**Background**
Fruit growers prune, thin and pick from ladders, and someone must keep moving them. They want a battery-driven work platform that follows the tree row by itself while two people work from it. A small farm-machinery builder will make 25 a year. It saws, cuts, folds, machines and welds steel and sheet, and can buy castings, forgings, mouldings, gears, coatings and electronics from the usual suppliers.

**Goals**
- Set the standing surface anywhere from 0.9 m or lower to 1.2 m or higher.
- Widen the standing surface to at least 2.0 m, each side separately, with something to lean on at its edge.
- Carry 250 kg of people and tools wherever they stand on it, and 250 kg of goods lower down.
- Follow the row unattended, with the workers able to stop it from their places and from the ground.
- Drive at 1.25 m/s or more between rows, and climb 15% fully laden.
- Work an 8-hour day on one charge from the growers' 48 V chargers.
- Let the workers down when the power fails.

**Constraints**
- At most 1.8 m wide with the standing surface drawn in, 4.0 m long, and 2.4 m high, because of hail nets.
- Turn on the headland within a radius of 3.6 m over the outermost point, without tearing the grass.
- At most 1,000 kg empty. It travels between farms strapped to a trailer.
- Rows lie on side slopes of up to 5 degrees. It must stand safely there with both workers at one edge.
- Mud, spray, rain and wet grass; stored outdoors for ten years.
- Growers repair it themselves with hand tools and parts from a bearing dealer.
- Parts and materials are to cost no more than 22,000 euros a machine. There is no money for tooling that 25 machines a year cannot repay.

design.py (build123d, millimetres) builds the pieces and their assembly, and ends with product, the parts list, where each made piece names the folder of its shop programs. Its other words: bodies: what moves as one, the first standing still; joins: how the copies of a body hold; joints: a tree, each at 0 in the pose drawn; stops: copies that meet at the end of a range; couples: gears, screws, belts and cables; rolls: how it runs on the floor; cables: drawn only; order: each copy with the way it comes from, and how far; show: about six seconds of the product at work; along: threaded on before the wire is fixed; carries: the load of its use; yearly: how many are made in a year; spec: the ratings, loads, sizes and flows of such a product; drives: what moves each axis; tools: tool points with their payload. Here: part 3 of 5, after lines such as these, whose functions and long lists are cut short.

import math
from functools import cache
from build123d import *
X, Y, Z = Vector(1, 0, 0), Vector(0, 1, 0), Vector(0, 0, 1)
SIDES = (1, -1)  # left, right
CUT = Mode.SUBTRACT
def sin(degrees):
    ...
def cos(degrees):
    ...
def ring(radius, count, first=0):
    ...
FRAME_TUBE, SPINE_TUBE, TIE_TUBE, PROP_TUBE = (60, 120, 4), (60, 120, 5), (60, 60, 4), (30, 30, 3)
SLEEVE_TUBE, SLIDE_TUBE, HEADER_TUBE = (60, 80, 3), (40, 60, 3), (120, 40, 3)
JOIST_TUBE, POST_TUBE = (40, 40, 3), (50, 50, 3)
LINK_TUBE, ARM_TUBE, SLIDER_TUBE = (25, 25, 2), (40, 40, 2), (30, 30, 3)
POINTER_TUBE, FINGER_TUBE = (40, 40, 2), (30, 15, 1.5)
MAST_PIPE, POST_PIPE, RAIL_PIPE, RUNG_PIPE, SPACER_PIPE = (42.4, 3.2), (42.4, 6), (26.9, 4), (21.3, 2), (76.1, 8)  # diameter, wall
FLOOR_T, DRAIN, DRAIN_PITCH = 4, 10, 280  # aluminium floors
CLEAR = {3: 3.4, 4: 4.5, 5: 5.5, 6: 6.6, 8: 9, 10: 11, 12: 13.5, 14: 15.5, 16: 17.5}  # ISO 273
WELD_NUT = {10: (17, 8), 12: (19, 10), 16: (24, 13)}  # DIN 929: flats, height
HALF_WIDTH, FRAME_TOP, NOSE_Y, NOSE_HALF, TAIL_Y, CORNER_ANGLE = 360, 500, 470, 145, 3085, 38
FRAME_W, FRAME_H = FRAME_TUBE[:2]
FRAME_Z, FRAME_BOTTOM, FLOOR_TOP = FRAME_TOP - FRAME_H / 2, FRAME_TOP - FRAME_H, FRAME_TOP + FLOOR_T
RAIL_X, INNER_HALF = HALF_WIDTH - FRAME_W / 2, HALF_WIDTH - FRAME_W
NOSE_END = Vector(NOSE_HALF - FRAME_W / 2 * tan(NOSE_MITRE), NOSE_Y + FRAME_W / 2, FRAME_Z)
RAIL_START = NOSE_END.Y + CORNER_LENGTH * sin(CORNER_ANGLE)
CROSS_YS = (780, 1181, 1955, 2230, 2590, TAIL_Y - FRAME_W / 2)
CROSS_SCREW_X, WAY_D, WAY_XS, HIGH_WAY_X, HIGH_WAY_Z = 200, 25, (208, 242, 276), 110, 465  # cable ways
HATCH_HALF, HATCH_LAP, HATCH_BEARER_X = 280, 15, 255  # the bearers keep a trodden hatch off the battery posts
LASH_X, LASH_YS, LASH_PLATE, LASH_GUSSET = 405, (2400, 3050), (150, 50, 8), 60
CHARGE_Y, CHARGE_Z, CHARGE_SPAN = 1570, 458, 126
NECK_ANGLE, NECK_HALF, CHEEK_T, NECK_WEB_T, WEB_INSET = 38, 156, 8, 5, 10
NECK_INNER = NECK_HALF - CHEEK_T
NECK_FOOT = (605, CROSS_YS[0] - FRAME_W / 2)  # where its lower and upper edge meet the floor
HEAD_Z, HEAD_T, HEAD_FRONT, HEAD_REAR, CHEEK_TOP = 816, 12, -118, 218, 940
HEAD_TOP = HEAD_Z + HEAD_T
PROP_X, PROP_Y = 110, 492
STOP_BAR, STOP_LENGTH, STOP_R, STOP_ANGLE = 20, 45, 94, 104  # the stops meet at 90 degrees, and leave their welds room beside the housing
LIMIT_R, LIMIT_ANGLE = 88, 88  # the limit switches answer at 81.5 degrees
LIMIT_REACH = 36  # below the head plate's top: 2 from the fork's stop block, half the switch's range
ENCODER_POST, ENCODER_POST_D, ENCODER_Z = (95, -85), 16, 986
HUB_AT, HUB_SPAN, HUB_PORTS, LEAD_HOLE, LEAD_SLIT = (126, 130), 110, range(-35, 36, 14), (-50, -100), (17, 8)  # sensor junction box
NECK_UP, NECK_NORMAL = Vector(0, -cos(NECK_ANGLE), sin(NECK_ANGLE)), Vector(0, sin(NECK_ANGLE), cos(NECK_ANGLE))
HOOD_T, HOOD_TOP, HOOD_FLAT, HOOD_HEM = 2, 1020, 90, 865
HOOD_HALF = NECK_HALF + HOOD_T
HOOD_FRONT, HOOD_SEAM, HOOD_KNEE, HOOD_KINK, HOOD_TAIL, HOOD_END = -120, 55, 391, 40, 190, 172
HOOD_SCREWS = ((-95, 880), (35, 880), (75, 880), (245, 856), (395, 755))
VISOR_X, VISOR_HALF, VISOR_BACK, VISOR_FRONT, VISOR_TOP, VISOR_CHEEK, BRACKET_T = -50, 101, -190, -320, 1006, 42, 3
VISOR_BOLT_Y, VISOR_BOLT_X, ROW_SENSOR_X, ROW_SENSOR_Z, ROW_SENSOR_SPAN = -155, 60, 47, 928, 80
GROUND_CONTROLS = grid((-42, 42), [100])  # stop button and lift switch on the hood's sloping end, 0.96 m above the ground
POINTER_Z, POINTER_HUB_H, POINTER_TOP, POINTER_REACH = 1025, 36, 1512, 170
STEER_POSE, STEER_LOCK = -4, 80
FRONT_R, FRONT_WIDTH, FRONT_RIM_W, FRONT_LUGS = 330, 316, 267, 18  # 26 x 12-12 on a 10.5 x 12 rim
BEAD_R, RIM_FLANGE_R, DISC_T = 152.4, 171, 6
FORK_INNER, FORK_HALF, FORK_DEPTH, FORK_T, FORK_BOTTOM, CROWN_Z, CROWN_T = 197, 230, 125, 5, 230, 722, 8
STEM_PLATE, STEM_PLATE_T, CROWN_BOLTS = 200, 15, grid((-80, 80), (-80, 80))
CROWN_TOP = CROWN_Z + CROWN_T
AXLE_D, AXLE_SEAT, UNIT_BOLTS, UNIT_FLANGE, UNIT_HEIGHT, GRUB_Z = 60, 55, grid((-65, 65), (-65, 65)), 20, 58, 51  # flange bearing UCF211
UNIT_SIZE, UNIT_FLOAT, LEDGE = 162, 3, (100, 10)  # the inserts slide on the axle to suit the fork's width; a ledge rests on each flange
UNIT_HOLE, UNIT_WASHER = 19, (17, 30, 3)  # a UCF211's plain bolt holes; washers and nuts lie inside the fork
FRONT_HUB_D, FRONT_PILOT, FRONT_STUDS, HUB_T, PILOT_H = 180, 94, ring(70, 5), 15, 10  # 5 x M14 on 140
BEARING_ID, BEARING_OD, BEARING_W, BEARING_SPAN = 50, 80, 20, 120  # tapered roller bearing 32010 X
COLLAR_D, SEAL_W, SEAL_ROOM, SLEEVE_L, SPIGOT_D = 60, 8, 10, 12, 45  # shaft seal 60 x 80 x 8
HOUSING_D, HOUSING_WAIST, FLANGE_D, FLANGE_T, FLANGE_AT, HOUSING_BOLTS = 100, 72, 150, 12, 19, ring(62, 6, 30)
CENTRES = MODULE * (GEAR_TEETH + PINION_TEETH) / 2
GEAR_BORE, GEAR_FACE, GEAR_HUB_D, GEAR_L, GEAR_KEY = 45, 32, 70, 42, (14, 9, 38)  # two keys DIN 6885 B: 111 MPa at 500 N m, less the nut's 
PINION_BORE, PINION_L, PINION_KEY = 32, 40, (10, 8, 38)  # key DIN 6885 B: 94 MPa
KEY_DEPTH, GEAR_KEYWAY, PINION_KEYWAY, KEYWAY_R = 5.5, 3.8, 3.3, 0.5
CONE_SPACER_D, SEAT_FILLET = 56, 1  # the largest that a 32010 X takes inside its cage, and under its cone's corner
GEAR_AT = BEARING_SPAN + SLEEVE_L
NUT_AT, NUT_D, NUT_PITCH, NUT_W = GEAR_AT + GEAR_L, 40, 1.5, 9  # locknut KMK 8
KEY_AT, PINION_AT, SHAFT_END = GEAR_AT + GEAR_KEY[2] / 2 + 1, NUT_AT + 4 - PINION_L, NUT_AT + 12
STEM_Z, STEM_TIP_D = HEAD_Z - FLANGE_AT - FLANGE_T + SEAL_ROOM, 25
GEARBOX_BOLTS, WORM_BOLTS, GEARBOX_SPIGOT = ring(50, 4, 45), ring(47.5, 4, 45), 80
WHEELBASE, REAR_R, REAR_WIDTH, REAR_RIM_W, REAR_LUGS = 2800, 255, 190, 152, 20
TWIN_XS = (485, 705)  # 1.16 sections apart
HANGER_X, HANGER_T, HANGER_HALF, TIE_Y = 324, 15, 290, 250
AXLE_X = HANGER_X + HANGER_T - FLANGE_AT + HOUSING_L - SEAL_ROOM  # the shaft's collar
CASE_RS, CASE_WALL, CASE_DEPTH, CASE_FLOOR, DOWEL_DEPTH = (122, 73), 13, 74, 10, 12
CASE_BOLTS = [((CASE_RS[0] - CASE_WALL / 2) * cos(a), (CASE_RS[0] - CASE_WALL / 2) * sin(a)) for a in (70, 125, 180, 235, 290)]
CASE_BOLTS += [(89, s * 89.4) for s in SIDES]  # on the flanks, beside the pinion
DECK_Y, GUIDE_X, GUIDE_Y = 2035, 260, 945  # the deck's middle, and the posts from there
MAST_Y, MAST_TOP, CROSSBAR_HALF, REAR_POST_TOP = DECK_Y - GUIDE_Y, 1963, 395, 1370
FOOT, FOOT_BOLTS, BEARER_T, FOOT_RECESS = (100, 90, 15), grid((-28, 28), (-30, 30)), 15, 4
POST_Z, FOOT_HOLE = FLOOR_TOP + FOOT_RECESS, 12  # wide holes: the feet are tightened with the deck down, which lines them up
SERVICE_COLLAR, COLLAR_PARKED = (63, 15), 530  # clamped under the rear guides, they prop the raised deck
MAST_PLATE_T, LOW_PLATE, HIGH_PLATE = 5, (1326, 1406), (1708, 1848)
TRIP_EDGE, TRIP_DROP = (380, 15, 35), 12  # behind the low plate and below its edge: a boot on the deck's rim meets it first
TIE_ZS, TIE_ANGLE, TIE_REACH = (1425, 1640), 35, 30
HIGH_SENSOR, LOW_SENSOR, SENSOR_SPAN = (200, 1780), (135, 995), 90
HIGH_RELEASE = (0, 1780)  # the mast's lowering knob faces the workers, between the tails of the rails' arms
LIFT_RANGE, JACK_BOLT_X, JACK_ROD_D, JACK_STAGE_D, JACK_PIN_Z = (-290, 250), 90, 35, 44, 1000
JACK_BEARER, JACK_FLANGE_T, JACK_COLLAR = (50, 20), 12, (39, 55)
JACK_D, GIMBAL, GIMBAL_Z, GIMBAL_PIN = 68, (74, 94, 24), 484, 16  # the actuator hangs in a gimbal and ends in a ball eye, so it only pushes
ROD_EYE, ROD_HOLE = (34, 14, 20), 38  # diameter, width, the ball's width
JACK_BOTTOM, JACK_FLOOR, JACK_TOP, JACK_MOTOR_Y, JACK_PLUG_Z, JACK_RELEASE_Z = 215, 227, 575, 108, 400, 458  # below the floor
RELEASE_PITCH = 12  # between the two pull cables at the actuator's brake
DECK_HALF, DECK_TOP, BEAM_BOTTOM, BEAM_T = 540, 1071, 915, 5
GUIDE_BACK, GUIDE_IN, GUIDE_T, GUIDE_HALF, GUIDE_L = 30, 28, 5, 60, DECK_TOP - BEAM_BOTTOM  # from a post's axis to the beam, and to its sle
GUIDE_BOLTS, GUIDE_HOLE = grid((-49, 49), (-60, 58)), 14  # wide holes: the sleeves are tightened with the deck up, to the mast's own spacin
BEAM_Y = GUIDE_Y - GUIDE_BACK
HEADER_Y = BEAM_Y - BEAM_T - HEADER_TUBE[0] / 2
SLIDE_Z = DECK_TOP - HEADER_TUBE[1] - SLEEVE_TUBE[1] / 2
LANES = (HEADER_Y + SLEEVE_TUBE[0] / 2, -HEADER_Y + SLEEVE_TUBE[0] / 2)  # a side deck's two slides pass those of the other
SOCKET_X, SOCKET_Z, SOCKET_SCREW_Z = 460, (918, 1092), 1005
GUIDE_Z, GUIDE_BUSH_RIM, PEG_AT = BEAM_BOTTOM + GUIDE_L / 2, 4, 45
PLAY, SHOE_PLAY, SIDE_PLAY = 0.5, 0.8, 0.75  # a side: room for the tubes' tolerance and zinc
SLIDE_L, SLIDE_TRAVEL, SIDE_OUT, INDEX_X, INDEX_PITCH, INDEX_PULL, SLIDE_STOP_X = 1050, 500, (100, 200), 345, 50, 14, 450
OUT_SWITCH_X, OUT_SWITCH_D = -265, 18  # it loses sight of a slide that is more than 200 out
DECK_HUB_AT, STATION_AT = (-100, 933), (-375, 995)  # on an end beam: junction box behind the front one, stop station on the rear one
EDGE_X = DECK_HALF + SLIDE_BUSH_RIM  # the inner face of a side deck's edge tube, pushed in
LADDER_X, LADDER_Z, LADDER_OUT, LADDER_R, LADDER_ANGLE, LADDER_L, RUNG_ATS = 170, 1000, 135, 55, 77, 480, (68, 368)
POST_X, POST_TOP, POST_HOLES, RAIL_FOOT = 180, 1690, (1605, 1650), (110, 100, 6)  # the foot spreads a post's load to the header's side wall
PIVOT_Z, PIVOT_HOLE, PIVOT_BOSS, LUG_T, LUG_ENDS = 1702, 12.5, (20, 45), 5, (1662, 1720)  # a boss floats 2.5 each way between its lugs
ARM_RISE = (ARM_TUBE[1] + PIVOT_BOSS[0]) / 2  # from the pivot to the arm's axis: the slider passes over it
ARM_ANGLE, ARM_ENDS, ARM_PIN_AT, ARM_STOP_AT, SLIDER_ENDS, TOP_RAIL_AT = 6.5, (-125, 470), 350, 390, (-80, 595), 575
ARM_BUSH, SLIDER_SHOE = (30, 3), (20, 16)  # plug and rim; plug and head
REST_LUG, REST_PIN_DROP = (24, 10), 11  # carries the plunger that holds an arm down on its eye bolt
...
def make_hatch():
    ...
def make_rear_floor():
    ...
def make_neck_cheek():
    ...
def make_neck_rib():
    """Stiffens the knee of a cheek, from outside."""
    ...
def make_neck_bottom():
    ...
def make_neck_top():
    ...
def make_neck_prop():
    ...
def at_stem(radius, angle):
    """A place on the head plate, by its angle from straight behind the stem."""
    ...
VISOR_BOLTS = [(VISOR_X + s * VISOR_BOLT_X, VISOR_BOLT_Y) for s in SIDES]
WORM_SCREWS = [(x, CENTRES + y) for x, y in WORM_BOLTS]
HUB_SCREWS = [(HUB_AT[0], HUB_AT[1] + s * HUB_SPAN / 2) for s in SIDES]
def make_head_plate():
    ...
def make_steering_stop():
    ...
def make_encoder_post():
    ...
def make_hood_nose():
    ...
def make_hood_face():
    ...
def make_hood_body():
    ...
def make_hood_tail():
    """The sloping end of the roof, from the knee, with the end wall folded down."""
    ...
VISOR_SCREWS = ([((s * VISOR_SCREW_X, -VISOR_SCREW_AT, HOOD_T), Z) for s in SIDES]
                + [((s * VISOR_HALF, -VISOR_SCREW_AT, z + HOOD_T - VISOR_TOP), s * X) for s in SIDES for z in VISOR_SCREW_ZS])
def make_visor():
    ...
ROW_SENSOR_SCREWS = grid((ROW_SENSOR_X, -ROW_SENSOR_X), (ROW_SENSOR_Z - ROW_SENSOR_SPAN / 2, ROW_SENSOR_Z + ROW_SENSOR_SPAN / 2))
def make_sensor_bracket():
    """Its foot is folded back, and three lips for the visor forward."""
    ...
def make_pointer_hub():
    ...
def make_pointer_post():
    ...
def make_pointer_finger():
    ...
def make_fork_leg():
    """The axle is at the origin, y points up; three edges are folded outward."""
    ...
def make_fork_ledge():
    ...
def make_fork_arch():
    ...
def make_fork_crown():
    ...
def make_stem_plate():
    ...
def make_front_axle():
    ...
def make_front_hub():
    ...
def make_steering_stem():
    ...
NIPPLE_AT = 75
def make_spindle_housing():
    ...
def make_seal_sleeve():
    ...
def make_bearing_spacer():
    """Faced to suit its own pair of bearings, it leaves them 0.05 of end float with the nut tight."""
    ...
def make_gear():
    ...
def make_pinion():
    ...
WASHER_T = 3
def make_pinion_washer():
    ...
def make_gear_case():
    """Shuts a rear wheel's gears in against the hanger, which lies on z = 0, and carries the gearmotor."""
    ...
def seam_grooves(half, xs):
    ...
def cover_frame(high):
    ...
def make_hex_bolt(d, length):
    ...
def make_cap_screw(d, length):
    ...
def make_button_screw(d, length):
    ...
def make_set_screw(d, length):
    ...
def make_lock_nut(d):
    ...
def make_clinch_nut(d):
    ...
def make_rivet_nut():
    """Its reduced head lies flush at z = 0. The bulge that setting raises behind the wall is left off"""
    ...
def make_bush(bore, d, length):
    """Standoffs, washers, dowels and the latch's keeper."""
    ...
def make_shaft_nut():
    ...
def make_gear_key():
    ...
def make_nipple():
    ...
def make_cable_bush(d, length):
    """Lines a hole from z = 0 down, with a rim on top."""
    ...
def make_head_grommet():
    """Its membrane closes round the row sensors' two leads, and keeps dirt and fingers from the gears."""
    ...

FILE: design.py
def make_slider_shoe():
    """A plug in a slider's inner end; its head runs in the arm."""
    (w, h, wall), (long, head), bore = SLIDER_TUBE, SLIDER_SHOE, ARM_TUBE[0] - 2 * ARM_TUBE[2] - 2 * SIDE_PLAY
    with BuildPart() as shoe:
        extrude(tube_face(w - 2 * wall + 0.04, h - 2 * wall + 0.04, radius=wall + 1), long, X)
        extrude(tube_face(bore, bore, radius=4), head, -X)
        seam_grooves(bore / 2, (-head, 0))
        extrude(tube_face(w - 12, h - 12, radius=2), long, X, both=True, mode=CUT)
    return shoe.part


def make_service_collar():
    """Two halves, drawn together by their own screws."""
    d, high = SERVICE_COLLAR
    with BuildPart() as collar:
        add(make_bush(POST_PIPE[0], d, high))
        drill(10, [(s * (d + POST_PIPE[0]) / 4, 6, high / 2) for s in SIDES], Y, d)
    return collar.part


def make_box_seal():
    with BuildPart() as seal:
        cover_frame(BOX_SEAL[1])
    return seal.part


def gasket_ring(low, mode=Mode.ADD):
    r, wide = FILTER_GASKET[0] / 2, FILTER_GASKET[1]
    turn([(r, low), (r + wide, low), (r + wide, FILTER_GROOVE), (r, FILTER_GROOVE)], mode)


def make_filter_gasket():
    with BuildPart() as gasket:
        gasket_ring(FILTER_GROOVE - FILTER_GASKET[2])
    return gasket.part


def make_tube_plug(section):
    r, bore = section[0] / 2, section[0] / 2 - section[1]
    with BuildPart() as plug:
        turn([(0, 0), (bore - 2, 0), (bore - 2, -12), (bore - 0.5, -12), (bore + 0.02, -10), (bore + 0.02, 0), (r, 0), (r, 2), (r - 3, 4), (0, 4)])
    return plug.part


def make_cable_tie():
    """Round a mast post at the origin and the cable in front of it."""
    with BuildPart() as tie:
        for grow, mode in ((1.2, Mode.ADD), (0, CUT)):
            big, small, reach = MAST_PIPE[0] / 2 + grow, 6.5 + grow, TIE_REACH
            lean = math.degrees(math.acos((big - small) / reach))
            a, b = (big * cos(lean), big * sin(lean)), (reach + small * cos(lean), small * sin(lean))
            with BuildSketch():
                with BuildLine():
                    ThreePointArc(a, (-big, 0), (a[0], -a[1]))
                    Line((a[0], -a[1]), (b[0], -b[1]))
                    ThreePointArc((b[0], -b[1]), (reach + small, 0), b)
                    Line(b, a)
                make_face()
            extrude(amount=5, mode=mode)
    return tie.part


# ================================================================ bought: wheels and bearings
def make_rim(width, pilot, studs, d):
    """A drop-centre steel rim about z, its disc in the middle."""
    w, well = width / 2, BEAD_R - 17
    outer = [(well, 0.3 * w), (BEAD_R - 3, 0.3 * w + 12), (BEAD_R - 3, w - 26), (BEAD_R, w - 20),
             (BEAD_R, w), (RIM_FLANGE_R - 5, w), (RIM_FLANGE_R, w + 6), (RIM_FLANGE_R - 1, w + 11)]
    inner = [(RIM_FLANGE_R - 4.5, w + 10), (RIM_FLANGE_R - 7, w + 3.5), (BEAD_R - 1, w + 3.5),
             (BEAD_R - 3.5, w), (BEAD_R - 3.5, w - 19), (BEAD_R - 6.5, w - 25), (BEAD_R - 6.5, 0.3 * w + 14),
             (well - 3.5, 0.3 * w + 2), (well - 3.5, DISC_T / 2), (pilot / 2, DISC_T / 2)]
    with BuildPart() as rim:
        turn(outer + inner + [(r, -z) for r, z in (outer + inner)[::-1]])
        cross_holes(CLEAR[d], studs, Z)
    return rim.part


def make_tyre(radius, width, rim, count):
    """A tractor-tread tyre about z, with two rows of curved bars."""
    w, bead, bar = width / 2, rim / 2, radius / 14
    crown, drop, thick = radius - bar, width * width / radius / 7.5, 11
    belly = (RIM_FLANGE_R + crown - drop) / 2
    tread = [(crown, 0), (crown - 0.1 * drop, 0.3 * w), (crown - 0.42 * drop, 0.6 * w), (crown - drop, 0.86 * w)]
    wall = [((crown - drop + belly) / 2 + 4, 0.975 * w), (belly, w), (RIM_FLANGE_R + 5, bead + 6)]
    with BuildPart() as tyre:
        with BuildSketch(Plane.XZ):
            with BuildLine():
                half = tread[1:] + wall
                Spline(*[(r, -z) for r, z in half[::-1]], tread[0], *half)
                for s in SIDES:
                    Polyline(*[(r, s * z) for r, z in (wall[-1], (RIM_FLANGE_R - 5, bead), (BEAD_R, bead), (BEAD_R, bead - 18),
                                                       (belly, w - thick), (crown - drop - thick, 0.8 * w), (crown - 1.5 * thick, 0))])
            make_face()
        revolve(axis=Axis.Z)
        # Each station of a bar: its foot (radius, z), its top, how far it trails as a share of the lean, and its width
        lean = 360 / count * 1.5 * (width / radius)
        stations = [((crown - 3, -0.07 * w), (radius, -0.04 * w), 0, 1.25), ((tread[1][0] - 3, 0.3 * w), (tread[1][0] + bar, 0.31 * w), 0.47, 1.1),
                    ((tread[2][0] - 3, 0.6 * w), (tread[2][0] + bar, 0.64 * w), 0.78, 0.9),
                    ((tread[3][0] - 4, 0.84 * w), (tread[3][0] + 0.7 * bar, 0.94 * w), 0.97, 0.9),
                    ((belly + 8, 0.96 * w), (belly + 12, 1.015 * w), 1.0, 1.0)]
        bars = []
        for s in SIDES:
            wires = []
            for (r0, z0), (r1, z1), trail, wide in stations:
                foot, top = 20 * wide * bar / radius * 2.6, 20 * wide * bar / radius * 1.6
                wires.append(Wire.make_polygon([(r * cos(a - lean * trail), r * sin(a - lean * trail), s * z)
                                                for r, z, a in ((r0, z0, -foot), (r0, z0, foot), (r1, z1, top), (r1, z1, -top))]))
            bars += [Solid.make_loft(wires, ruled=True).rotate(Axis.Z, 360 * (k + (s < 0) / 2) / count) for k in range(count)]
        add(bars)
    return tyre.part


def make_unit_housing():
    with BuildPart() as housing:
        plate(UNIT_SIZE, UNIT_SIZE, UNIT_FLANGE, 16, [(UNIT_HOLE, UNIT_BOLTS)])
        turn([(0, 0), (64, 0), (64, 36), (57, 43), (0, 43)])
        drill(70.1, [(0, 0)], Z, 43)
    return housing.part


def make_unit_insert():
    with BuildPart() as insert:
        turn([(AXLE_SEAT / 2, 3), (35, 3), (35, UNIT_HEIGHT), (AXLE_SEAT / 2, UNIT_HEIGHT)])
        drill(8, [(0, 0, GRUB_Z)], X, 36)
    return insert.part


def make_bearing_cone():
    with BuildPart() as cone:
        turn([(BEARING_ID / 2 + SEAT_FILLET, 0), (36, 0), (32, BEARING_W), (BEARING_ID / 2, BEARING_W), (BEARING_ID / 2, SEAT_FILLET)])
    return cone.part


def make_bearing_cup():
    with BuildPart() as cup:
        turn([(35.15, 4.5), (BEARING_OD / 2, 4.5), (BEARING_OD / 2, BEARING_W), (32.05, BEARING_W)])
    return cup.part


def make_shaft_seal():
    r, lip = BEARING_OD / 2, COLLAR_D / 2
    with BuildPart() as seal:
        turn([(lip + 1, 0), (r, 0), (r, SEAL_W), (r - 2, SEAL_W), (r - 2, 2),
              (lip + 3, 2), (lip + 2.5, SEAL_W - 1), (lip, SEAL_W - 1), (lip, SEAL_W - 3)])
    return seal.part


# ================================================================ bought: drives
OUTPUT_D, OUTPUT_IN = 40, 60


def make_output_shaft():
    """A gearmotor's keyed shaft: the pinion's seat is z = 0 to PINION_L, the collar and the gearbox lie below."""
    with BuildPart() as shaft:
        turn([(0, -OUTPUT_IN), (OUTPUT_D / 2, -OUTPUT_IN), (OUTPUT_D / 2, 0),
              (PINION_BORE / 2 - 0.01, 0), (PINION_BORE / 2 - 0.01, PINION_L - 1), (0, PINION_L - 1)])
        block((0, PINION_BORE / 2 + 3), (0.01 - PINION_KEY[0] / 2, PINION_KEY[0] / 2 - 0.01), (0.5, PINION_KEY[2] + 0.5), KEYWAY_R + 0.1)
        drill(8, [(0, 0, PINION_L - 1)], -Z, 22)
    return shaft.part


WORM_H, WORM_OFFSET, WORM_HALF = STEM_Z + PINION_AT - 6 - HEAD_TOP, 63, 70

def make_steering_gearbox():
    with BuildPart() as gearbox:
        block((-WORM_HALF, WORM_OFFSET + 40), (-WORM_HALF, WORM_HALF), (0, WORM_H), 22)
        rod(90, [(WORM_OFFSET, WORM_HALF - 25, WORM_H / 2)], Y, 75)
        drill(OUTPUT_D + 0.1, [(0, 0, WORM_H)], -Z, OUTPUT_IN - 5.9)
        drill(8, WORM_BOLTS, Z, 18)
    return gearbox.part


def finned(d, length, count):
    rod(d - 10, [(0, 0)], Z, length)
    rod(d, [(0, 0, 0), (0, 0, length - 14)], Z, 14)
    with Locations((0, 0, length / 2)), PolarLocations(d / 2 - 4, count):
        Box(7, 4, length - 20)


def make_steering_motor():
    with BuildPart() as motor:
        finned(90, 135, 12)
        rod(22, [(0, 0, 60)], -X, 59)
    return motor.part


DRIVE_LENGTHS = (110, 200, 45, 30)  # gearbox, motor, brake, encoder


def make_drive_gearbox():
    """Its flange lies on z = 0, the shaft points to -z."""
    collar = AXLE_X - HANGER_X + CASE_DEPTH - PINION_AT - PINION_L
    with BuildPart() as gearbox:
        turn([(0, -6), (GEARBOX_SPIGOT / 2 - 0.02, -6), (GEARBOX_SPIGOT / 2 - 0.02, 0), (60, 0),
              (60, 24), (57, 27), (57, 92), (68, 98), (68, DRIVE_LENGTHS[0]), (0, DRIVE_LENGTHS[0])])
        drill(OUTPUT_D + 0.1, [(0, 0, -6)], Z, OUTPUT_IN - collar + 6.1)
        drill(8, GEARBOX_BOLTS, Z, 18)
    return gearbox.part


def make_drive_motor():
    with BuildPart() as motor:
        finned(140, DRIVE_LENGTHS[1], 16)
        block((-35, 35), (55, 95), (50, 130), 6)  # terminal box
    return motor.part


def make_drive_brake():
    with BuildPart() as brake:
        turn([(0, 0), (62, 0), (62, 8), (56, 8), (56, 16), (62, 16), (62, DRIVE_LENGTHS[2] - 3), (59, DRIVE_LENGTHS[2]), (0, DRIVE_LENGTHS[2])])
        block((-5, 5), (55, 110), (24, 34), 3)  # hand release
    return brake.part


def make_drive_encoder():
    with BuildPart() as encoder:
        rod(58, [(0, 0)], Z, DRIVE_LENGTHS[3])
        rod(14, [(0, 20, DRIVE_LENGTHS[3] / 2)], Y, 22)
    return encoder.part


def make_jack_motor():
    with BuildPart() as motor:
        finned(92, 160, 12)
        rod(80, [(0, 0, 160)], Z, 35)  # brake and encoder
        rod(22, [(0, 0, JACK_PLUG_Z - JACK_BOTTOM - 60)], -X, 60)
        rod(10, [(0, y, JACK_RELEASE_Z - JACK_BOTTOM - 60) for y in (0, RELEASE_PITCH)], -X, 60)  # the brake's hand release, by either cable
    return motor.part


def make_jack_housing():
    motor = Pos(0, JACK_MOTOR_Y, JACK_BOTTOM + 60) * make_jack_motor()
    with BuildPart() as jack:
        turn([(0, JACK_BOTTOM), (JACK_D / 2, JACK_BOTTOM), (JACK_D / 2, 548), (27, 552), (27, JACK_TOP), (0, JACK_TOP)])
        rod(GIMBAL_PIN, [(0, 1 - GIMBAL[1] / 2, GIMBAL_Z)], Y, GIMBAL[1] - 2)
        block((-48, 48), (-42, JACK_MOTOR_Y + 48), (JACK_BOTTOM, JACK_BOTTOM + 60), 40)
        add(motor)
        extrude(Pos(0, JACK_MOTOR_Y, JACK_BOTTOM) * outline(ring(17 / 2 / cos(30), 6)), 16, -Z)  # takes a crank, to raise the deck by hand
        drill(JACK_STAGE_D + 0.2, [(0, 0, JACK_FLOOR)], Z, JACK_TOP)
    return jack.part


def make_jack_gimbal():
    bore, d, high = GIMBAL
    with BuildPart() as gimbal:
        rod(d, [(0, 0, GIMBAL_Z - high / 2)], Z, high)
        rod(GIMBAL_PIN, [(-d / 2 - 13, 0, GIMBAL_Z)], X, d + 26)
        drill(bore, [(0, 0, GIMBAL_Z - high / 2)], Z, high)
        cross_holes(GIMBAL_PIN, [(0, 0, GIMBAL_Z)], Y)
    return gimbal.part


def make_jack_flange():
    bore, d, _ = GIMBAL
    with BuildPart() as mount:
        block((-JACK_BOLT_X - 20, JACK_BOLT_X + 20), (-d / 2, d / 2), (FRAME_TOP, FRAME_TOP + JACK_FLANGE_T), 20)
        for s in SIDES:
            block(sorted((s * (d / 2 + 1), s * (d / 2 + 14))), (-20, 20), (GIMBAL_Z - 18, FRAME_TOP))
        cross_holes(GIMBAL_PIN, [(0, 0, GIMBAL_Z)], X)
        drill(bore + 2, [(0, 0, FRAME_TOP)], Z, JACK_FLANGE_T)
        drill(CLEAR[12], [(s * JACK_BOLT_X, 0, FRAME_TOP) for s in SIDES], Z, JACK_FLANGE_T)
    return mount.part


def make_jack_stage():
    """The rod's collar meets the lip at the end of the stroke."""
    low, bore, lip = JACK_FLOOR - LIFT_RANGE[0] / 2, JACK_COLLAR[0] / 2 + 0.1, (LIFT_RANGE[1] - LIFT_RANGE[0]) / 2 + JACK_COLLAR[1]
    with BuildPart() as stage:
        turn([(r, low + z) for r, z in ((bore, 0), (JACK_STAGE_D / 2, 0), (JACK_STAGE_D / 2, lip + 30),
                                        (JACK_ROD_D / 2 + 0.1, lip + 30), (JACK_ROD_D / 2 + 0.1, lip), (bore, lip))])
    return stage.part


def make_jack_rod():
    low, (eye, wide, ball) = JACK_FLOOR - LIFT_RANGE[0], ROD_EYE
    with BuildPart() as ram:
        rod(JACK_ROD_D, [(0, 0, low)], Z, JACK_PIN_Z - 20 - low)
        rod(JACK_COLLAR[0], [(0, 0, low)], Z, JACK_COLLAR[1])
        block((-wide / 2, wide / 2), (-13, 13), (JACK_PIN_Z - 20, JACK_PIN_Z))
        rod(eye, [(-wide / 2, 0, JACK_PIN_Z)], X, wide)
        rod(22, [(-ball / 2, 0, JACK_PIN_Z)], X, ball)
        cross_holes(16.1, [(0, 0, JACK_PIN_Z)], X)
    return ram.part


def make_plunger_body():
    """Screws into its weld nut, whose top is z = 0."""
    with BuildPart() as body:
        turn([(0, -14), (8, -14), (8, 0), (9.5, 0), (9.5, 36), (0, 36)])
        hexagon(22, 0, 6)
        cross_holes(10.1, [(0, 0, 0)], Z)
        drill(14, [(0, 0, 8)], Z, 4 + INDEX_PULL)
    return body.part


def make_plunger_pin():
    with BuildPart() as pin:
        turn([(0, -33), (4, -33), (5, -32), (5, 8), (6.9, 8), (6.9, 12), (5, 12), (5, 48), (0, 48)])
        rod(8, [(0, 0, 43)], -Y, 50)
    return pin.part


def make_lock_body():
    """A guard rail's smaller plunger; its weld nut's top is z = 0."""
    with BuildPart() as body:
        turn([(0, -10), (6, -10), (6, 0), (7, 0), (7, 20), (0, 20)])
        hexagon(17, 0, 5)
        cross_holes(8.1, [(0, 0, 0)], Z)
        drill(11, [(0, 0, 5)], Z, 3 + LOCK_PULL)
    return body.part


def make_lock_pin():
    with BuildPart() as pin:
        turn([(0, -19), (3, -19), (4, -18), (4, 5), (5.4, 5), (5.4, 8), (4, 8), (4, 21), (7, 21), (7, 27), (11, 30), (11, 34), (8, 36), (0, 36)])
    return pin.part


# ================================================================ bought: electrics
ENCODER_H, COLLAR_R, COLLAR_SCREW_Z = 20, 19.5, 25


def make_angle_encoder():
    """A hollow-shaft encoder with its torque arm."""
    reach = math.hypot(*ENCODER_POST)
    with BuildPart() as encoder:
        rod(70, [(0, 0)], Z, ENCODER_H)
        block((0, reach + 9), (-9, 9), (0, 2), 5)
        rod(12, [(0, 0, 12)], Y, 50)
        drill(33.1, [(0, 0)], Z, ENCODER_H)
        drill(CLEAR[6], [(reach, 0)], Z, 2)
    return encoder.part


def make_encoder_rotor():
    with BuildPart() as rotor:
        rod(33, [(0, 0)], Z, COLLAR_SCREW_Z)
        rod(2 * COLLAR_R, [(0, 0, COLLAR_SCREW_Z - 4)], Z, 8)
        cross_holes(STEM_TIP_D, [(0, 0, 0)], Z)
        drill(4, [(0, 0, COLLAR_SCREW_Z)], X, COLLAR_R + 1)
    return rotor.part


def make_limit_switch():
    with BuildPart() as switch:
        turn([(0, -LIMIT_REACH), (5.2, -LIMIT_REACH), (5.2, -30), (6, -30), (6, 20), (4, 20), (4, 30), (0, 30)])
        hexagon(17, 0, 4)
    return switch.part


def make_deck_switch():
    """Screws into a sleeve's bottom wall, whose outside is z = 0, and ends flush with the inside."""
    with BuildPart() as switch:
        rod(OUT_SWITCH_D, [(0, 0, -SLEEVE_TUBE[2])], Z, 36)
        hexagon(24, 0, 4)
    return switch.part


def make_trip_edge():
    """A hollow rubber profile with a contact strip in its nose."""
    long, wide, high = TRIP_EDGE
    with BuildPart() as edge:
        with BuildSketch(Plane.YZ) as sketch:
            Rectangle(wide, high, align=Align.MIN)
            fillet(sketch.vertices().group_by(Axis.Y)[0], 5)
        extrude(amount=long / 2, both=True)
    return edge.part


def make_stop_station():
    """A closed box with its own button; its back lies on z = 0."""
    with BuildPart() as station:
        plate(24, SENSOR_SPAN + 16, 4, 5, [(CLEAR[4], [(0, s * SENSOR_SPAN / 2) for s in SIDES])])
        block((-34, 34), (-36, 36), (0, 52), 5)
    return station.part


def make_station_button():
    with BuildPart() as button:
        turn([(r, z + 52) for r, z in [(0, 0), (15, 0), (15, 6), *MUSHROOM]])
    return button.part


def make_isolator():
    """Its flange lies on the floor at z = 0, and its key stands above."""
    with BuildPart() as isolator:
        plate(ISOLATOR_SPAN + 18, ISOLATOR_D + 10, 5, 9, [(CLEAR[6], [(s * ISOLATOR_SPAN / 2, 0) for s in SIDES])])
        rod(ISOLATOR_D, [(0, 0, -60)], Z, 74)
        block((-5, 5), (-24, 24), (14, 36), 4)
    return isolator.part


SINK_SCREWS = [(x + dx - HEAT_SINK_AT[0], z + dz - HEAT_SINK_AT[1]) for x, z in MODULES["inverter"][1] for dx, dz in ears(MODULES["inverter"][0])]


def make_heat_sink():
    """Its base lies on z = 0, and its fins reach to -z."""
    w, h, deep = HEAT_SINK
    with BuildPart() as sink:
        block((-w / 2, w / 2), (-h / 2, h / 2), (-SINK_BASE, 0))
        with Locations((0, 0, -deep / 2)), GridLocations((w - 2) / (SINK_FINS - 1), 0, SINK_FINS, 1):
            Box(2, h, deep)
        drill(5, SINK_SCREWS, -Z, SINK_BASE - 1)
    return sink.part


def make_filter(deep, fan=False):
    """A louvred filter housing, which lies on z = 0. The fan's terminal reaches into the box."""
    with BuildPart() as housing:
        plate(FAN_SIZE, FAN_SIZE, deep, 6)
        with Locations((0, 0, deep)), GridLocations(0, 14, 1, 8):
            Box(FAN_SIZE - 20, 8, 16, mode=CUT)
        drill(FAN_HOLE - 2, [(0, 0)], Z, 4)
        gasket_ring(0, CUT)
        if fan:
            block((FAN_TERMINAL[0], FAN_TERMINAL[0] + 12), (FAN_TERMINAL[1] - 6, FAN_TERMINAL[1] + 6), (FAN_TERMINAL[2] - 2.5, 4), 1)
        drill(4, FAN_SCREWS, Z, 10)
    return housing.part


def make_sensor_hub():
    with BuildPart() as hub:
        plate(32, HUB_SPAN + 16, 8, 6, [(CLEAR[5], [(0, s * HUB_SPAN / 2) for s in SIDES])])
        block((-16, 16), (-46, 46), (8, 24), 3)
        rod(12, [(0, y, 24) for y in HUB_PORTS], Z, 12)
    return hub.part


def make_row_sensor():
    """Its back lies on z = 0."""
    with BuildPart() as sensor:
        extrude(Plane.XZ * outline([(-45, 0), (45, 0), (45, 44), (34, 60), (-34, 60), (-45, 44)], 3), 67, Y, both=True)
        block((-28, 28), (-30, 56), (58, 60), 6, CUT)
        rod(14, [(0, -67, 30)], -Y, 14)
        drill(6, [(0, s * ROW_SENSOR_SPAN / 2) for s in SIDES], Z, 14)
    return sensor.part


def make_range_sensor():
    with BuildPart() as sensor:
        plate(24, SENSOR_SPAN + 16, 4, 5, [(CLEAR[4], [(0, s * SENSOR_SPAN / 2) for s in SIDES])])
        block((-34, 34), (-36, 36), (0, 52), 5)
        block((-25, 25), (-29, 29), (49, 52), 4, CUT)
    return sensor.part


def make_range_window():
    with BuildPart() as window:
        block((-25, 25), (-29, 29), (49, 53), 4)
    return window.part


def make_battery():
    w, long, high = BATTERY
    with BuildPart() as battery:
        plate(w, long, high, 6)
        fillet(battery.faces().sort_by(Axis.Z)[0].edges(), 4)
        for s in SIDES:
            block((TERMINAL[0] - 28, w / 2), sorted((s * (TERMINAL[1] - 30), s * long / 2)), (high - 22, high), mode=CUT)
        rod(18, [(TERMINAL[0], s * TERMINAL[1], high - 22) for s in SIDES], Z, 19)
    return battery.part


def make_post_clamp():
    """With its insulating cover; the battery's top is z = 0."""
    with BuildPart() as clamp:
        block((-POST_CLAMP, POST_CLAMP), (-POST_CLAMP, POST_CLAMP), (-20, 14), 4)
        drill(18, [(0, 0, -3)], -Z, 20)
    return clamp.part


def terminal(kind, name):
    """The foot of one of a module's studs or plugs."""
    (w, _, deep), _, row, names = MODULES[kind]
    return Vector((names.index(name) - (len(names) - 1) / 2) * (w - 4 * EAR - 14) / max(len(names) - 1, 1), row, deep - STUD_H)


def make_module(kind):
    """A cased unit on a base with two ears."""
    w, h, deep = size = MODULES[kind][0]
    with BuildPart() as module:
        plate(w, h, EAR_T, 4, [(CLEAR[5], ears(size))])
        block((2 * EAR - w / 2, w / 2 - 2 * EAR), (2 - h / 2, h / 2 - 2), (EAR_T, deep - STUD_H), 5)
        rod(10, [terminal(kind, name) for name in MODULES[kind][3]], Z, STUD_H)
    return module.part


def make_entry_plate():
    with BuildPart() as entry:
        plate(*ENTRY_SIZE, 8, [(CLEAR[6], [(s * ENTRY_SPAN / 2, 0) for s in SIDES]), *[(d, [(x, 0)]) for x, d in ENTRY_HOLES.items()]])
    return entry.part


def make_charge_socket():
    with BuildPart() as socket:
        plate(CHARGE_SPAN + 24, 30, 4, 12, [(CLEAR[6], [(s * CHARGE_SPAN / 2, 0) for s in SIDES])])
        block((-50, 50), (-14, 14), (4, 14), 6)
    return socket.part


def make_grip():
    with BuildPart() as grip:
        with BuildSketch(Plane.XZ) as sketch:
            Rectangle(GRIP_SPAN + 24, 32, align=(Align.CENTER, Align.MIN))
            fillet(sketch.vertices().group_by(Axis.Y)[-1], 20)
            RectangleRounded(GRIP_SPAN - 24, 44, 10, mode=CUT)
        extrude(amount=11, both=True)
        drill(6, [(s * GRIP_SPAN / 2, 0) for s in SIDES], Z, 13)
    return grip.part


def make_latch():
    """Shut, with its eye over the keeper at the origin."""
    low, high = (z - KEEPER_Z for z in LATCH_ZS)
    with BuildPart() as latch:
        block((-11, 11), (low - 25, high + 8), (0, 2), 3)
        block((-10, 10), (low + 7, high - 7), (2, 14), 3)
        block((-10, 10), (low - 22, low - 7), (2, 10), 2)
        block((-9, 9), (-9, low - 10), (3, 6), 6)
        block((-6, 6), (-6, low - 24), (3, 6), 5.9, CUT)
        drill(CLEAR[4], [(0, low), (0, high)], Z, 2)
    return latch.part


def make_operator(head, back=45):
    """A 22 mm panel device (IEC 60947-5-1); the panel's face is z = 0. head: its (radius, z) outline."""
    with BuildPart() as device:
        turn([(0, -back), (10, -back), (10, -16), (11, -16), (11, 0), (15, 0), (15, 6), *head])
    return device.part


MUSHROOM = [(9, 8), (9, 18), (20, 20), (20, 27), (14, 32), (0, 34)]
STICK = [(13, 12), (5, 24), (4, 44), (11, 50), (12, 62), (8, 68), (0, 69)]
KNOB = [(11, 8), (10, 24), (0, 24)]
KEY_LOCK = [(10, 8), (10, 16), (3, 16), (3, 22), (8, 26), (8, 34), (0, 36)]
PULL_KNOB = [(5, 8), (5, 20), (16, 24), (16, 32), (0, 34)]


def make_display():
    with BuildPart() as display:
        plate(DISPLAY_SPAN + 30, 95, 18, 8)
        block((-54, 54), (-33, 33), (17, 18), 2, CUT)
        rod(20, [(0, 0)], -Z, 16)
        drill(5, [(s * DISPLAY_SPAN / 2, 0) for s in SIDES], Z, 10)
    return display.part


# ================================================================ places
def lay(at, along, up):
    return Plane(at, along, up).location


def on(at, way):
    """The place of a screw or nut that bears at this point and faces that way."""
    return Plane(at, z_dir=way).location


def spots(frame, places, z=0, way=Z):
    return [frame * on((x, y, z), way) for x, y in places]


FLIP, HALF_TURN, WORLD = Rot(180, 0, 0), Rot(0, 0, 180), Location()
FORK = Rot(0, 0, STEER_POSE)
LEGS = [FORK * lay((s * FORK_INNER, 0, FRONT_R), s * Y, s * X) for s in SIDES]
FORK_NUTS = [p for leg in LEGS for p in spots(leg, UNIT_BOLTS, -UNIT_FLANGE, -Z)]
FRONT_WHEEL = FORK * lay((0, 0, FRONT_R), Z, X)
SPINDLES = [lay((0, 0, STEM_Z), Y, Z)] + [lay((s * AXLE_X, WHEELBASE, REAR_R), -s * Y, -s * X) for s in SIDES]  # head, left, right
AXLES = SPINDLES[1:]
HOUSINGS = [SPINDLES[0] * Pos(0, 0, -SEAL_ROOM)] + [a * Pos(0, 0, BEARING_SPAN + SEAL_ROOM) * FLIP for a in AXLES]
BEARINGS = [s * end for s in SPINDLES for end in (WORLD, Pos(0, 0, BEARING_SPAN) * FLIP)]
# Both lips point toward the collar: the one on it keeps dirt out, and lets spent grease pass
SEALS = [s * Pos(0, 0, z) * FLIP for s in SPINDLES for z in (SEAL_W - SEAL_ROOM, BEARING_SPAN + SEAL_ROOM)]
PINIONS = [SPINDLES[0] * Pos(CENTRES, 0, PINION_AT)] + [a * Pos(CENTRES, 0, PINION_AT + PINION_L) * FLIP for a in AXLES]
CASES = [a * Pos(0, 0, AXLE_X - HANGER_X) for a in AXLES]
GEARMOTORS = [[c * Pos(CENTRES, 0, CASE_DEPTH + sum(DRIVE_LENGTHS[:k])) for c in CASES] for k in range(4)]
TWINS = [[lay((s * x, WHEELBASE, REAR_R), Z, s * X) * Rot(0, 0, 45 * k) for s in SIDES] for k, x in enumerate(TWIN_XS)]  # inner, outer
LASHINGS = [Pos(0, y, FRAME_TOP) * half for y in LASH_YS for half in (WORLD, HALF_TURN)]
POSTS = [lay((s * GUIDE_X, DECK_Y + e * GUIDE_Y, POST_Z), Z, s * X) for e in (-1, 1) for s in SIDES]  # the mast's pair first
FEET = [Pos(s * GUIDE_X, DECK_Y + e * GUIDE_Y, FLOOR_TOP) for e in (-1, 1) for s in SIDES]
MAST_FACE = lay((0, MAST_Y + MAST_PLATE_T / 2, 0), X, -Y)
RANGE_SENSORS = [MAST_FACE * Pos(*HIGH_SENSOR, MAST_PLATE_T), lay((LOW_SENSOR[0], DECK_Y - BEAM_Y, LOW_SENSOR[1]), X, -Y)]
DECK = [Pos(0, DECK_Y, 0), Pos(0, DECK_Y, 0) * HALF_TURN]  # rear end and left side; front end and right side
GUIDES = [d * Pos(s * GUIDE_X, GUIDE_Y, GUIDE_Z) for d in DECK for s in SIDES]
GUIDE_HALVES = [g * half for g in GUIDES for half in (WORLD, Rot(0, 180, 0))]
GUIDE_FIXINGS = [g * on((x, -GUIDE_BACK, z), Y) for g in GUIDES for x, z in GUIDE_BOLTS]
DECK_HUB = DECK[1] * lay((DECK_HUB_AT[0], BEAM_Y - BEAM_T, DECK_HUB_AT[1]), Z, -Y)
STATION = DECK[0] * lay((STATION_AT[0], BEAM_Y, STATION_AT[1]), -X, Y)
SOCKETS = [d * lay((s * SOCKET_X, BEAM_Y + POST_TUBE[0] / 2, SOCKET_Z[0]), Z, s * X) for d in DECK for s in SIDES]
SOCKET_NUTS = [s * Pos(SOCKET_SCREW_Z - SOCKET_Z[0], 0, POST_TUBE[1] / 2) for s in SOCKETS]
SLEEVES = [d * Pos(0, y, SLIDE_Z) for d in DECK for y in LANES]  # each side deck's guiding lane, then its floating one
MOUTHS = [s * Pos(DECK_HALF, 0, 0) * HALF_TURN for s in SLEEVES]
OUT_SWITCHES = [s * on((OUT_SWITCH_X, 0, -SLEEVE_TUBE[1] / 2), -Z) for s in SLEEVES[1:3]]
SLIDE_NUTS = [s * on((SLIDE_STOP_X, 0, -SLEEVE_TUBE[1] / 2), -Z) for s in SLEEVES]
INDEX_NUTS = [d * lay((INDEX_X, BEAM_Y, SLIDE_Z), X, Y) for d in DECK]
SIDE_DECKS = [d * Pos(out, 0, 0) for d, out in zip(DECK, SIDE_OUT)]
SLIDES = [d * Pos(EDGE_X, y, SLIDE_Z) for d in SIDE_DECKS for y in LANES]
SHOES = [s * Pos(-SLIDE_L, 0, 0) for s in SLIDES]
FRAMES = [d * Pos(0, e * HEADER_Y, 0) for d in DECK for e in SIDES]  # guard frames: left rear, left front, right front, right rear
PIVOTS = [f * Pos(POST_X, 0, PIVOT_Z) * Rot(0, -ARM_ANGLE, 0) for f in FRAMES]
ARMS, PIVOT_SPAN = [p * Pos(0, 0, ARM_RISE) for p in PIVOTS], POST_TUBE[1] + 2 * LUG_T
ARM_BOLTS = [p * (FLIP if k % 2 else WORLD) for k, p in enumerate(PIVOTS)]  # heads toward the worker
NOSEWARD = list(zip(ARMS, (1, 1, -1, -1)))  # the plungers stand on the side toward the nose
LOCK_NUTS = [a * on((ARM_PIN_AT, -s * ARM_TUBE[0] / 2, 0), -s * Y) for a, s in NOSEWARD]
REST_LUGS = [a * lay((REST_AT, s * (REST_LUG[1] - ARM_TUBE[0] / 2), -ARM_TUBE[1] / 2 - REST_PIN_DROP), s * X, -s * Y) for a, s in NOSEWARD]
LOCKS = [p * Pos(0, 0, WELD_NUT[12][1]) for p in LOCK_NUTS] + [p * Pos(0, 0, REST_LUG[1]) for p in REST_LUGS]
# Unlocked, an arm lifts off its rest bolt until its tail meets the top of the post
POST_CORNER = (PIVOT_Z - POST_TOP, POST_TUBE[0] / 2)
ARM_LIFT = math.degrees(math.asin(PIVOT_BOSS[0] / 2 / math.hypot(*POST_CORNER)) + math.atan2(*POST_CORNER)) - ARM_ANGLE
SLIDERS = [a * Pos(RAIL_OUT[k // 2], 0, 0) for k, a in enumerate(ARMS)]
ARM_NUTS = [a * on((ARM_STOP_AT, 0, -ARM_TUBE[1] / 2), -Z) for a in ARMS]
REST_Z = PIVOT_Z + REST_AT * sin(ARM_ANGLE) - REST_DROP * cos(ARM_ANGLE)
LADDER = Pos(0, DECK_Y + BEAM_Y, LADDER_Z)
PANEL = lay((0, PANEL_Y, 0), X, -Y)
CONTROL_PLACE = PANEL * Pos(*BOARD_AT, -PANEL_T)
CONSOLE_PLACE = CONSOLE * Pos(0, CONSOLE_BOARD_Y, CONSOLE_T)
BOX_ENDS = [lay((s * BOX_HALF, BOX_Y, 0), s * Y, s * X) for s in SIDES]
ROW_SENSORS = [lay((VISOR_X + s * ROW_SENSOR_X, VISOR_BACK - BRACKET_T, ROW_SENSOR_Z), X, -Y) for s in SIDES]
FILTERS = [lay((x, BOX_REAR, FAN_Z), -X, Y) for x in FAN_XS]
VISOR = Pos(VISOR_X, VISOR_BACK, VISOR_TOP - HOOD_T)
VISOR_FIXINGS = [VISOR * on(place, out) for place, out in VISOR_SCREWS]
TAIL = Pos(0, HOOD_KNEE, HOOD_TOP) * Rot(-HOOD_KINK, 0, 0)
GROUND_DEVICES, RELEASE = spots(TAIL, GROUND_CONTROLS), Pos(*RELEASE_AT, FLOOR_TOP)
MAST_RELEASE = on((HIGH_RELEASE[0], MAST_Y + MAST_PLATE_T / 2, HIGH_RELEASE[1]), Y)
PANEL_DEVICES = [CONSOLE * DESK * Pos(*p) for p in (STOP_AT, KEY_AT_DESK, JOYSTICK_AT, SELECTOR_AT)]
LID_SCREWS = [CONSOLE * on((s * LID_SCREW_X, y, LID_SCREW_Z), way) for y, way in ((0, -Y), (CONSOLE_L, Y)) for s in SIDES]
CHEEK_FIXINGS, CONSOLE_FIXINGS = ([CONSOLE * on((s * CONSOLE_HALF, y, z), s * X) for s in SIDES for y, z in places]
                                  for places in (CHEEK_SCREWS, CONSOLE_BOLTS))
GLAND = CONSOLE * on((GLAND_AT[0], 0, GLAND_AT[1]), -Y)
STEERING_MOTOR = lay((WORM_OFFSET, CENTRES + WORM_HALF + 50, HEAD_TOP + WORM_H / 2), X, Y)
ENCODER = Pos(0, 0, ENCODER_Z) * Rot(0, 0, math.degrees(math.atan2(*ENCODER_POST[::-1])))
POINTER = FORK * Pos(0, 0, POINTER_Z)
# The cross tubes' ways that cables use: the tube's number, x and z
USED_WAYS = ([(1, s * HIGH_WAY_X, HIGH_WAY_Z) for s in SIDES] + [(2, WAY_XS[2], FRAME_Z)]
             + [(n, -WAY_XS[2], FRAME_Z) for n in (2, 3)] + [(n, s * x, FRAME_Z) for n in (2, 3, 4, 5) for s in SIDES for x in WAY_XS[:2]])


def modules(kind):
    return [PANEL * Pos(x, z, 0) for x, z in MODULES[kind][1]]


def post(side, k):
    """The k-th battery post from the front on that side, at the height of its cable."""
    row, end = SIDES[::-1][k // 2], SIDES[::-1][k % 2]
    return Vector(side * (BATTERY_AT[0] + TERMINAL[0]), BATTERY_Y + row * BATTERY_AT[1] + end * TERMINAL[1], BATTERY_Z + BATTERY[2] + 6.5)


PLAIN_POSTS = [(s, k) for s in SIDES for k in range(4) if (s, k) != (1, 1)]  # the pack's plus post carries the fuses
CROSS_SCREWS = TRAY_SCREWS + HATCH_SCREWS + REAR_SCREWS
CHARGE_SCREWS = [on((HALF_WIDTH, CHARGE_Y + s * CHARGE_SPAN / 2, CHARGE_Z), X) for s in SIDES]
MODULE_SCREWS = [p for kind, (size, *_) in MODULES.items() if kind != "inverter" for m in modules(kind) for p in spots(m, ears(size))]
INVERTER_SCREWS = [p for m in modules("inverter") for p in spots(m, ears(MODULES["inverter"][0]))]


def up(places, z, flip=False):
    """The same places, further along their own z."""
    return [p * Pos(0, 0, z) * (FLIP if flip else WORLD) for p in places]


def at(places, piece):
    return [place * piece for place in places]


if __name__ == "__main__":
    button6, button5 = make_button_screw(6, 12), make_button_screw(5, 10)
    floor_screw, rivet_nut = make_button_screw(6, 16), make_rivet_nut()
    cross_tube, loop = make_cross_tube(), make_loop()
    assembly = Compound(children=[
        # chassis
        lay((RAIL_X, RAIL_START, FRAME_Z), Y, Z) * make_left_rail(),  # Left rail-1
        lay((-RAIL_X, RAIL_START, FRAME_Z), Y, Z) * make_right_rail(),  # Right rail-1
        *at([lay((s * NOSE_END.X, NOSE_END.Y, FRAME_Z), (s * cos(CORNER_ANGLE), sin(CORNER_ANGLE), 0), s * Z) for s in SIDES],
            make_corner_tube()),  # Corner tube
        Pos(0, NOSE_END.Y, FRAME_Z) * make_nose_tube(),  # Nose tube-1
        *at([Pos(0, y, FRAME_Z) for y in CROSS_YS], cross_tube),  # Cross tube
        *at([Pos(0, DECK_Y + e * GUIDE_Y, FRAME_TOP - BEARER_T) for e in (-1, 1)], make_post_bearer()),  # Post bearer
        *at([lay((s * JACK_BOLT_X, DECK_Y, FRAME_TOP - JACK_BEARER[1] / 2), Y, Z) for s in SIDES], make_jack_bearer()),  # Jack bearer

        *at([lay((s * HATCH_BEARER_X, BATTERY_Y, FRAME_TOP - PROP_TUBE[1] / 2), Y, Z) for s in SIDES], make_hatch_bearer()),  # Hatch bearer
        *at(up(CASES, -HANGER_T), make_hanger()),  # Hanger
        *at([Pos(0, WHEELBASE + e * TIE_Y, REAR_R) for e in (-1, 1)], make_axle_tie()),  # Axle tie
        Pos(0, BATTERY_Y, BATTERY_Z - BATTERY_TRAY_T) * make_battery_tray(),  # Battery tray-1
        *at([lay((s * BATTERY_HALF, BATTERY_Y, BATTERY_Z - BATTERY_TRAY_T + TRAY_DEPTH / 2), Y, s * X) for s in SIDES],
            make_tray_side()),  # Tray side
        lay((0, BATTERY_Y, BATTERY_Z + DIVIDER / 2), Y, Z) * make_battery_divider(),  # Battery divider-1
        *at(spots(Pos(0, BATTERY_Y, 0), DIVIDER_SCREWS, BATTERY_Z - BATTERY_TRAY_T, -Z), make_hex_bolt(8, 20)),  # Divider bolt
        *at([p * Pos(LASH_X, 0, 0) for p in LASHINGS], make_lashing_plate()),  # Lashing plate
        *at([p * lay((HALF_WIDTH, 0, 0), X, Y) for p in LASHINGS], make_lashing_gusset()),  # Lashing gusset
        *at([p * Pos(LASH_X, 0, LASH_PLATE[2]) for p in LASHINGS], loop),  # Lashing loop
        Pos(0, 0, FRAME_TOP) * make_front_floor(),  # Front floor-1
        Pos(0, 0, FRAME_TOP) * make_rear_floor(),  # Rear floor-1
        Pos(0, 0, FLOOR_TOP) * make_hatch(),  # Battery hatch-1
        *at(spots(WORLD, RAIL_SCREWS + CROSS_SCREWS, FRAME_TOP) + CHARGE_SCREWS, rivet_nut),  # Frame rivet nut
        *at(spots(WORLD, RAIL_SCREWS + REAR_SCREWS, FLOOR_TOP), floor_screw),  # Floor screw
        *at(spots(WORLD, HATCH_SCREWS, FLOOR_TOP + FLOOR_T), make_button_screw(6, 20)),  # Hatch screw
        *at([on((x, CROSS_YS[n - 1] + FRAME_W / 2, z), Y) for n, x, z in USED_WAYS] + [on((INNER_HALF, CHARGE_Y, CHARGE_Z), -X)],
            make_cable_bush(WAY_D, FRAME_W)),  # Cable bush
        *at(spots(WORLD, FLOOR_WAYS, FLOOR_TOP), make_cable_bush(FLOOR_WAY_D, FLOOR_T + 2)),  # Floor grommet
        Pos(*LEAD_HOLE, HEAD_TOP) * make_head_grommet(),  # Head grommet-1
        # neck and head
        *at([Pos(NECK_INNER, 0, 0), Pos(-NECK_HALF, 0, 0)], make_neck_cheek()),  # Neck cheek
        *at([Pos(NECK_HALF, 0, 0), Pos(-NECK_HALF - CHEEK_T, 0, 0)], make_neck_rib()),  # Neck rib
        lay(Vector(0, NECK_FOOT[0], FLOOR_TOP) + NECK_NORMAL * WEB_INSET, -X, NECK_NORMAL) * make_neck_bottom(),  # Neck bottom-1
        lay(Vector(0, NECK_FOOT[1], FLOOR_TOP) - NECK_NORMAL * (WEB_INSET + NECK_WEB_T) + NECK_UP * 32,
            -X, NECK_NORMAL) * make_neck_top(),  # Neck top-1
        *at([lay((s * PROP_X, PROP_Y, FRAME_TOP), Z, -X) for s in SIDES], make_neck_prop()),  # Neck prop
        Pos(0, 0, HEAD_Z) * make_head_plate(),  # Head plate-1
        *at([lay((*at_stem(STOP_R, s * STOP_ANGLE), HEAD_Z), -Z, (*at_stem(1, s * STOP_ANGLE), 0)) for s in SIDES]
            + [FORK * lay((0, LIMIT_R, CROWN_TOP + STEM_PLATE_T), Z, Y)], make_steering_stop()),  # Steering stop
        lay((*ENCODER_POST, HEAD_TOP), Z, X) * make_encoder_post(),  # Encoder post-1
        # fork and front wheel
        *at(LEGS, make_fork_leg()),  # Fork leg
        *at([leg * Pos(0, (UNIT_SIZE + LEDGE[1]) / 2, -LEDGE[1] / 2) for leg in LEGS], make_fork_ledge()),  # Fork ledge
        *at([FORK * half * lay((0, -FORK_DEPTH, 0), X, -Y) for half in (WORLD, HALF_TURN)], make_fork_arch()),  # Fork arch
        FORK * Pos(0, 0, CROWN_Z) * make_fork_crown(),  # Fork crown-1
        FORK * Pos(0, 0, CROWN_TOP) * make_stem_plate(),  # Stem plate-1
        SPINDLES[0] * make_steering_stem(),  # Steering stem-1
        *at(spots(FORK, CROWN_BOLTS, CROWN_TOP + STEM_PLATE_T), make_hex_bolt(12, 40)),  # Crown bolt
        *at(spots(FORK, CROWN_BOLTS, CROWN_Z, -Z), make_lock_nut(12)),  # Crown nut
        FRONT_WHEEL * make_front_axle(),  # Front axle-1
        FRONT_WHEEL * Pos(0, 0, -DISC_T / 2) * make_front_hub(),  # Front hub-1
        FRONT_WHEEL * make_rim(FRONT_RIM_W, FRONT_PILOT, FRONT_STUDS, 14),  # Front rim-1
        FRONT_WHEEL * make_tyre(FRONT_R, FRONT_WIDTH, FRONT_RIM_W, FRONT_LUGS),  # Front tyre-1
        *at(spots(FRONT_WHEEL, FRONT_STUDS, DISC_T / 2), make_hex_bolt(14, 25)),  # Front wheel bolt
        *at(up(LEGS, 0, True), make_unit_housing()),  # Flange bearing
        *at(up(LEGS, 0, True), make_unit_insert()),  # Flange bearing insert
        *at([u * on((AXLE_SEAT / 2 - 0.02 + 8, 0, GRUB_Z), X) for u in up(LEGS, 0, True)], make_set_screw(8, 8)),  # Insert screw
        *at([p for leg in LEGS for p in spots(leg, UNIT_BOLTS, FORK_T)], make_hex_bolt(16, 50)),  # Fork bolt
        *at(FORK_NUTS, make_bush(*UNIT_WASHER)),  # Fork washer
        *at(up(FORK_NUTS, UNIT_WASHER[2]), make_lock_nut(16)),  # Fork nut
        # the three spindles: head, left, right
        *at(HOUSINGS, make_spindle_housing()),  # Spindle housing
        *at(spots(HOUSINGS[0], HOUSING_BOLTS, FLANGE_AT, -Z) + [p for h in HOUSINGS[1:] for p in spots(h, HOUSING_BOLTS, FLANGE_AT + FLANGE_T)],
            make_hex_bolt(10, 25)),  # Housing bolt
        *at([h * on((-HOUSING_D / 2, 0, NIPPLE_AT), -X) for h in HOUSINGS], make_nipple()),  # Grease nipple
        *at(BEARINGS, make_bearing_cup()),  # Bearing cup
        *at(BEARINGS, make_bearing_cone()),  # Bearing cone
        *at(SEALS, make_shaft_seal()),  # Shaft seal
        *at(up(SPINDLES, BEARING_W), make_bearing_spacer()),  # Bearing spacer
        *at(up(SPINDLES, BEARING_SPAN), make_seal_sleeve()),  # Seal sleeve
        *at([s * half * Pos(GEAR_BORE / 2 - KEY_DEPTH, 0, KEY_AT) for s in SPINDLES for half in (WORLD, HALF_TURN)], make_gear_key()),  # Gear key
        *at(up(SPINDLES, GEAR_AT), make_gear()),  # Gear
        *at(up(SPINDLES, NUT_AT), make_shaft_nut()),  # Shaft nut
        *at(PINIONS, make_pinion()),  # Pinion
        *at(up(PINIONS, PINION_L), make_pinion_washer()),  # Pinion washer
        *at(up(PINIONS, PINION_L + WASHER_T), make_hex_bolt(8, 20)),  # Pinion bolt
        # steering drive and sensors
        Pos(0, CENTRES, HEAD_TOP) * make_steering_gearbox(),  # Steering gearbox-1
        STEERING_MOTOR * make_steering_motor(),  # Steering motor-1
        PINIONS[0] * make_output_shaft(),  # Steering shaft-1
        *at(spots(WORLD, WORM_SCREWS, HEAD_Z, -Z), make_cap_screw(8, 25)),  # Worm screw
        ENCODER * make_angle_encoder(),  # Angle encoder-1
        ENCODER * make_encoder_rotor(),  # Encoder rotor-1
        ENCODER * on((STEM_TIP_D / 2 - 0.02 + 6, 0, COLLAR_SCREW_Z), X) * make_set_screw(4, 6),  # Rotor screw-1
        Pos(*ENCODER_POST, ENCODER_Z + 2) * button6,  # Encoder screw-1
        *at(spots(WORLD, [at_stem(LIMIT_R, s * LIMIT_ANGLE) for s in SIDES], HEAD_TOP), make_limit_switch()),  # Limit switch
        *at([Pos(*HUB_AT, HEAD_TOP), DECK_HUB], make_sensor_hub()),  # Sensor hub
        *at(spots(WORLD, HUB_SCREWS, HEAD_TOP + 8), make_cap_screw(5, 16)),  # Hub screw
        *at(spots(DECK_HUB, [(0, s * HUB_SPAN / 2) for s in SIDES], 8), make_cap_screw(5, 12)),  # Deck hub screw
        # hood, visor, pointer
        Pos(0, 0, HOOD_TOP) * make_hood_nose(),  # Hood nose-1
        Pos(0, HOOD_FRONT, 0) * make_hood_face(),  # Hood face-1
        Pos(0, 0, HOOD_TOP) * make_hood_body(),  # Hood body-1
        TAIL * make_hood_tail(),  # Hood tail-1
        *at([on((s * HOOD_HALF, y, z), s * X) for s in SIDES for y, z in HOOD_SCREWS], button6),  # Hood screw
        VISOR * make_visor(),  # Visor-1
        Pos(VISOR_X, 0, 0) * make_sensor_bracket(),  # Sensor bracket-1
        *at(up(VISOR_FIXINGS, -HOOD_T - BRACKET_T, True), make_clinch_nut(4)),  # Visor nut
        *at(VISOR_FIXINGS, make_button_screw(4, 8)),  # Visor screw
        *at(spots(WORLD, VISOR_BOLTS, HEAD_TOP + BRACKET_T), make_hex_bolt(8, 16)),  # Visor bolt
        *at(ROW_SENSORS, make_row_sensor()),  # Row sensor
        *at([on((VISOR_X + x, VISOR_BACK, z), Y) for x, z in ROW_SENSOR_SCREWS], button6),  # Row sensor screw
        POINTER * make_pointer_hub(),  # Pointer hub-1
        POINTER * lay((0, 0, POINTER_HUB_H), Z, X) * make_pointer_post(),  # Pointer post-1
        FORK * lay((0, 0, POINTER_TOP + FINGER_TUBE[1] / 2), -Y, Z) * make_pointer_finger(),  # Pointer finger-1
        POINTER * on((STEM_TIP_D / 2 - 0.02 + 16, 0, 14), X) * make_hex_bolt(8, 16),  # Pointer screw-1
        # rear drives and wheels
        *at(CASES, make_gear_case()),  # Gear case
        *at([p for c in CASES for p in spots(c, CASE_BOLTS, CASE_DEPTH)], make_cap_screw(6, 85)),  # Case screw
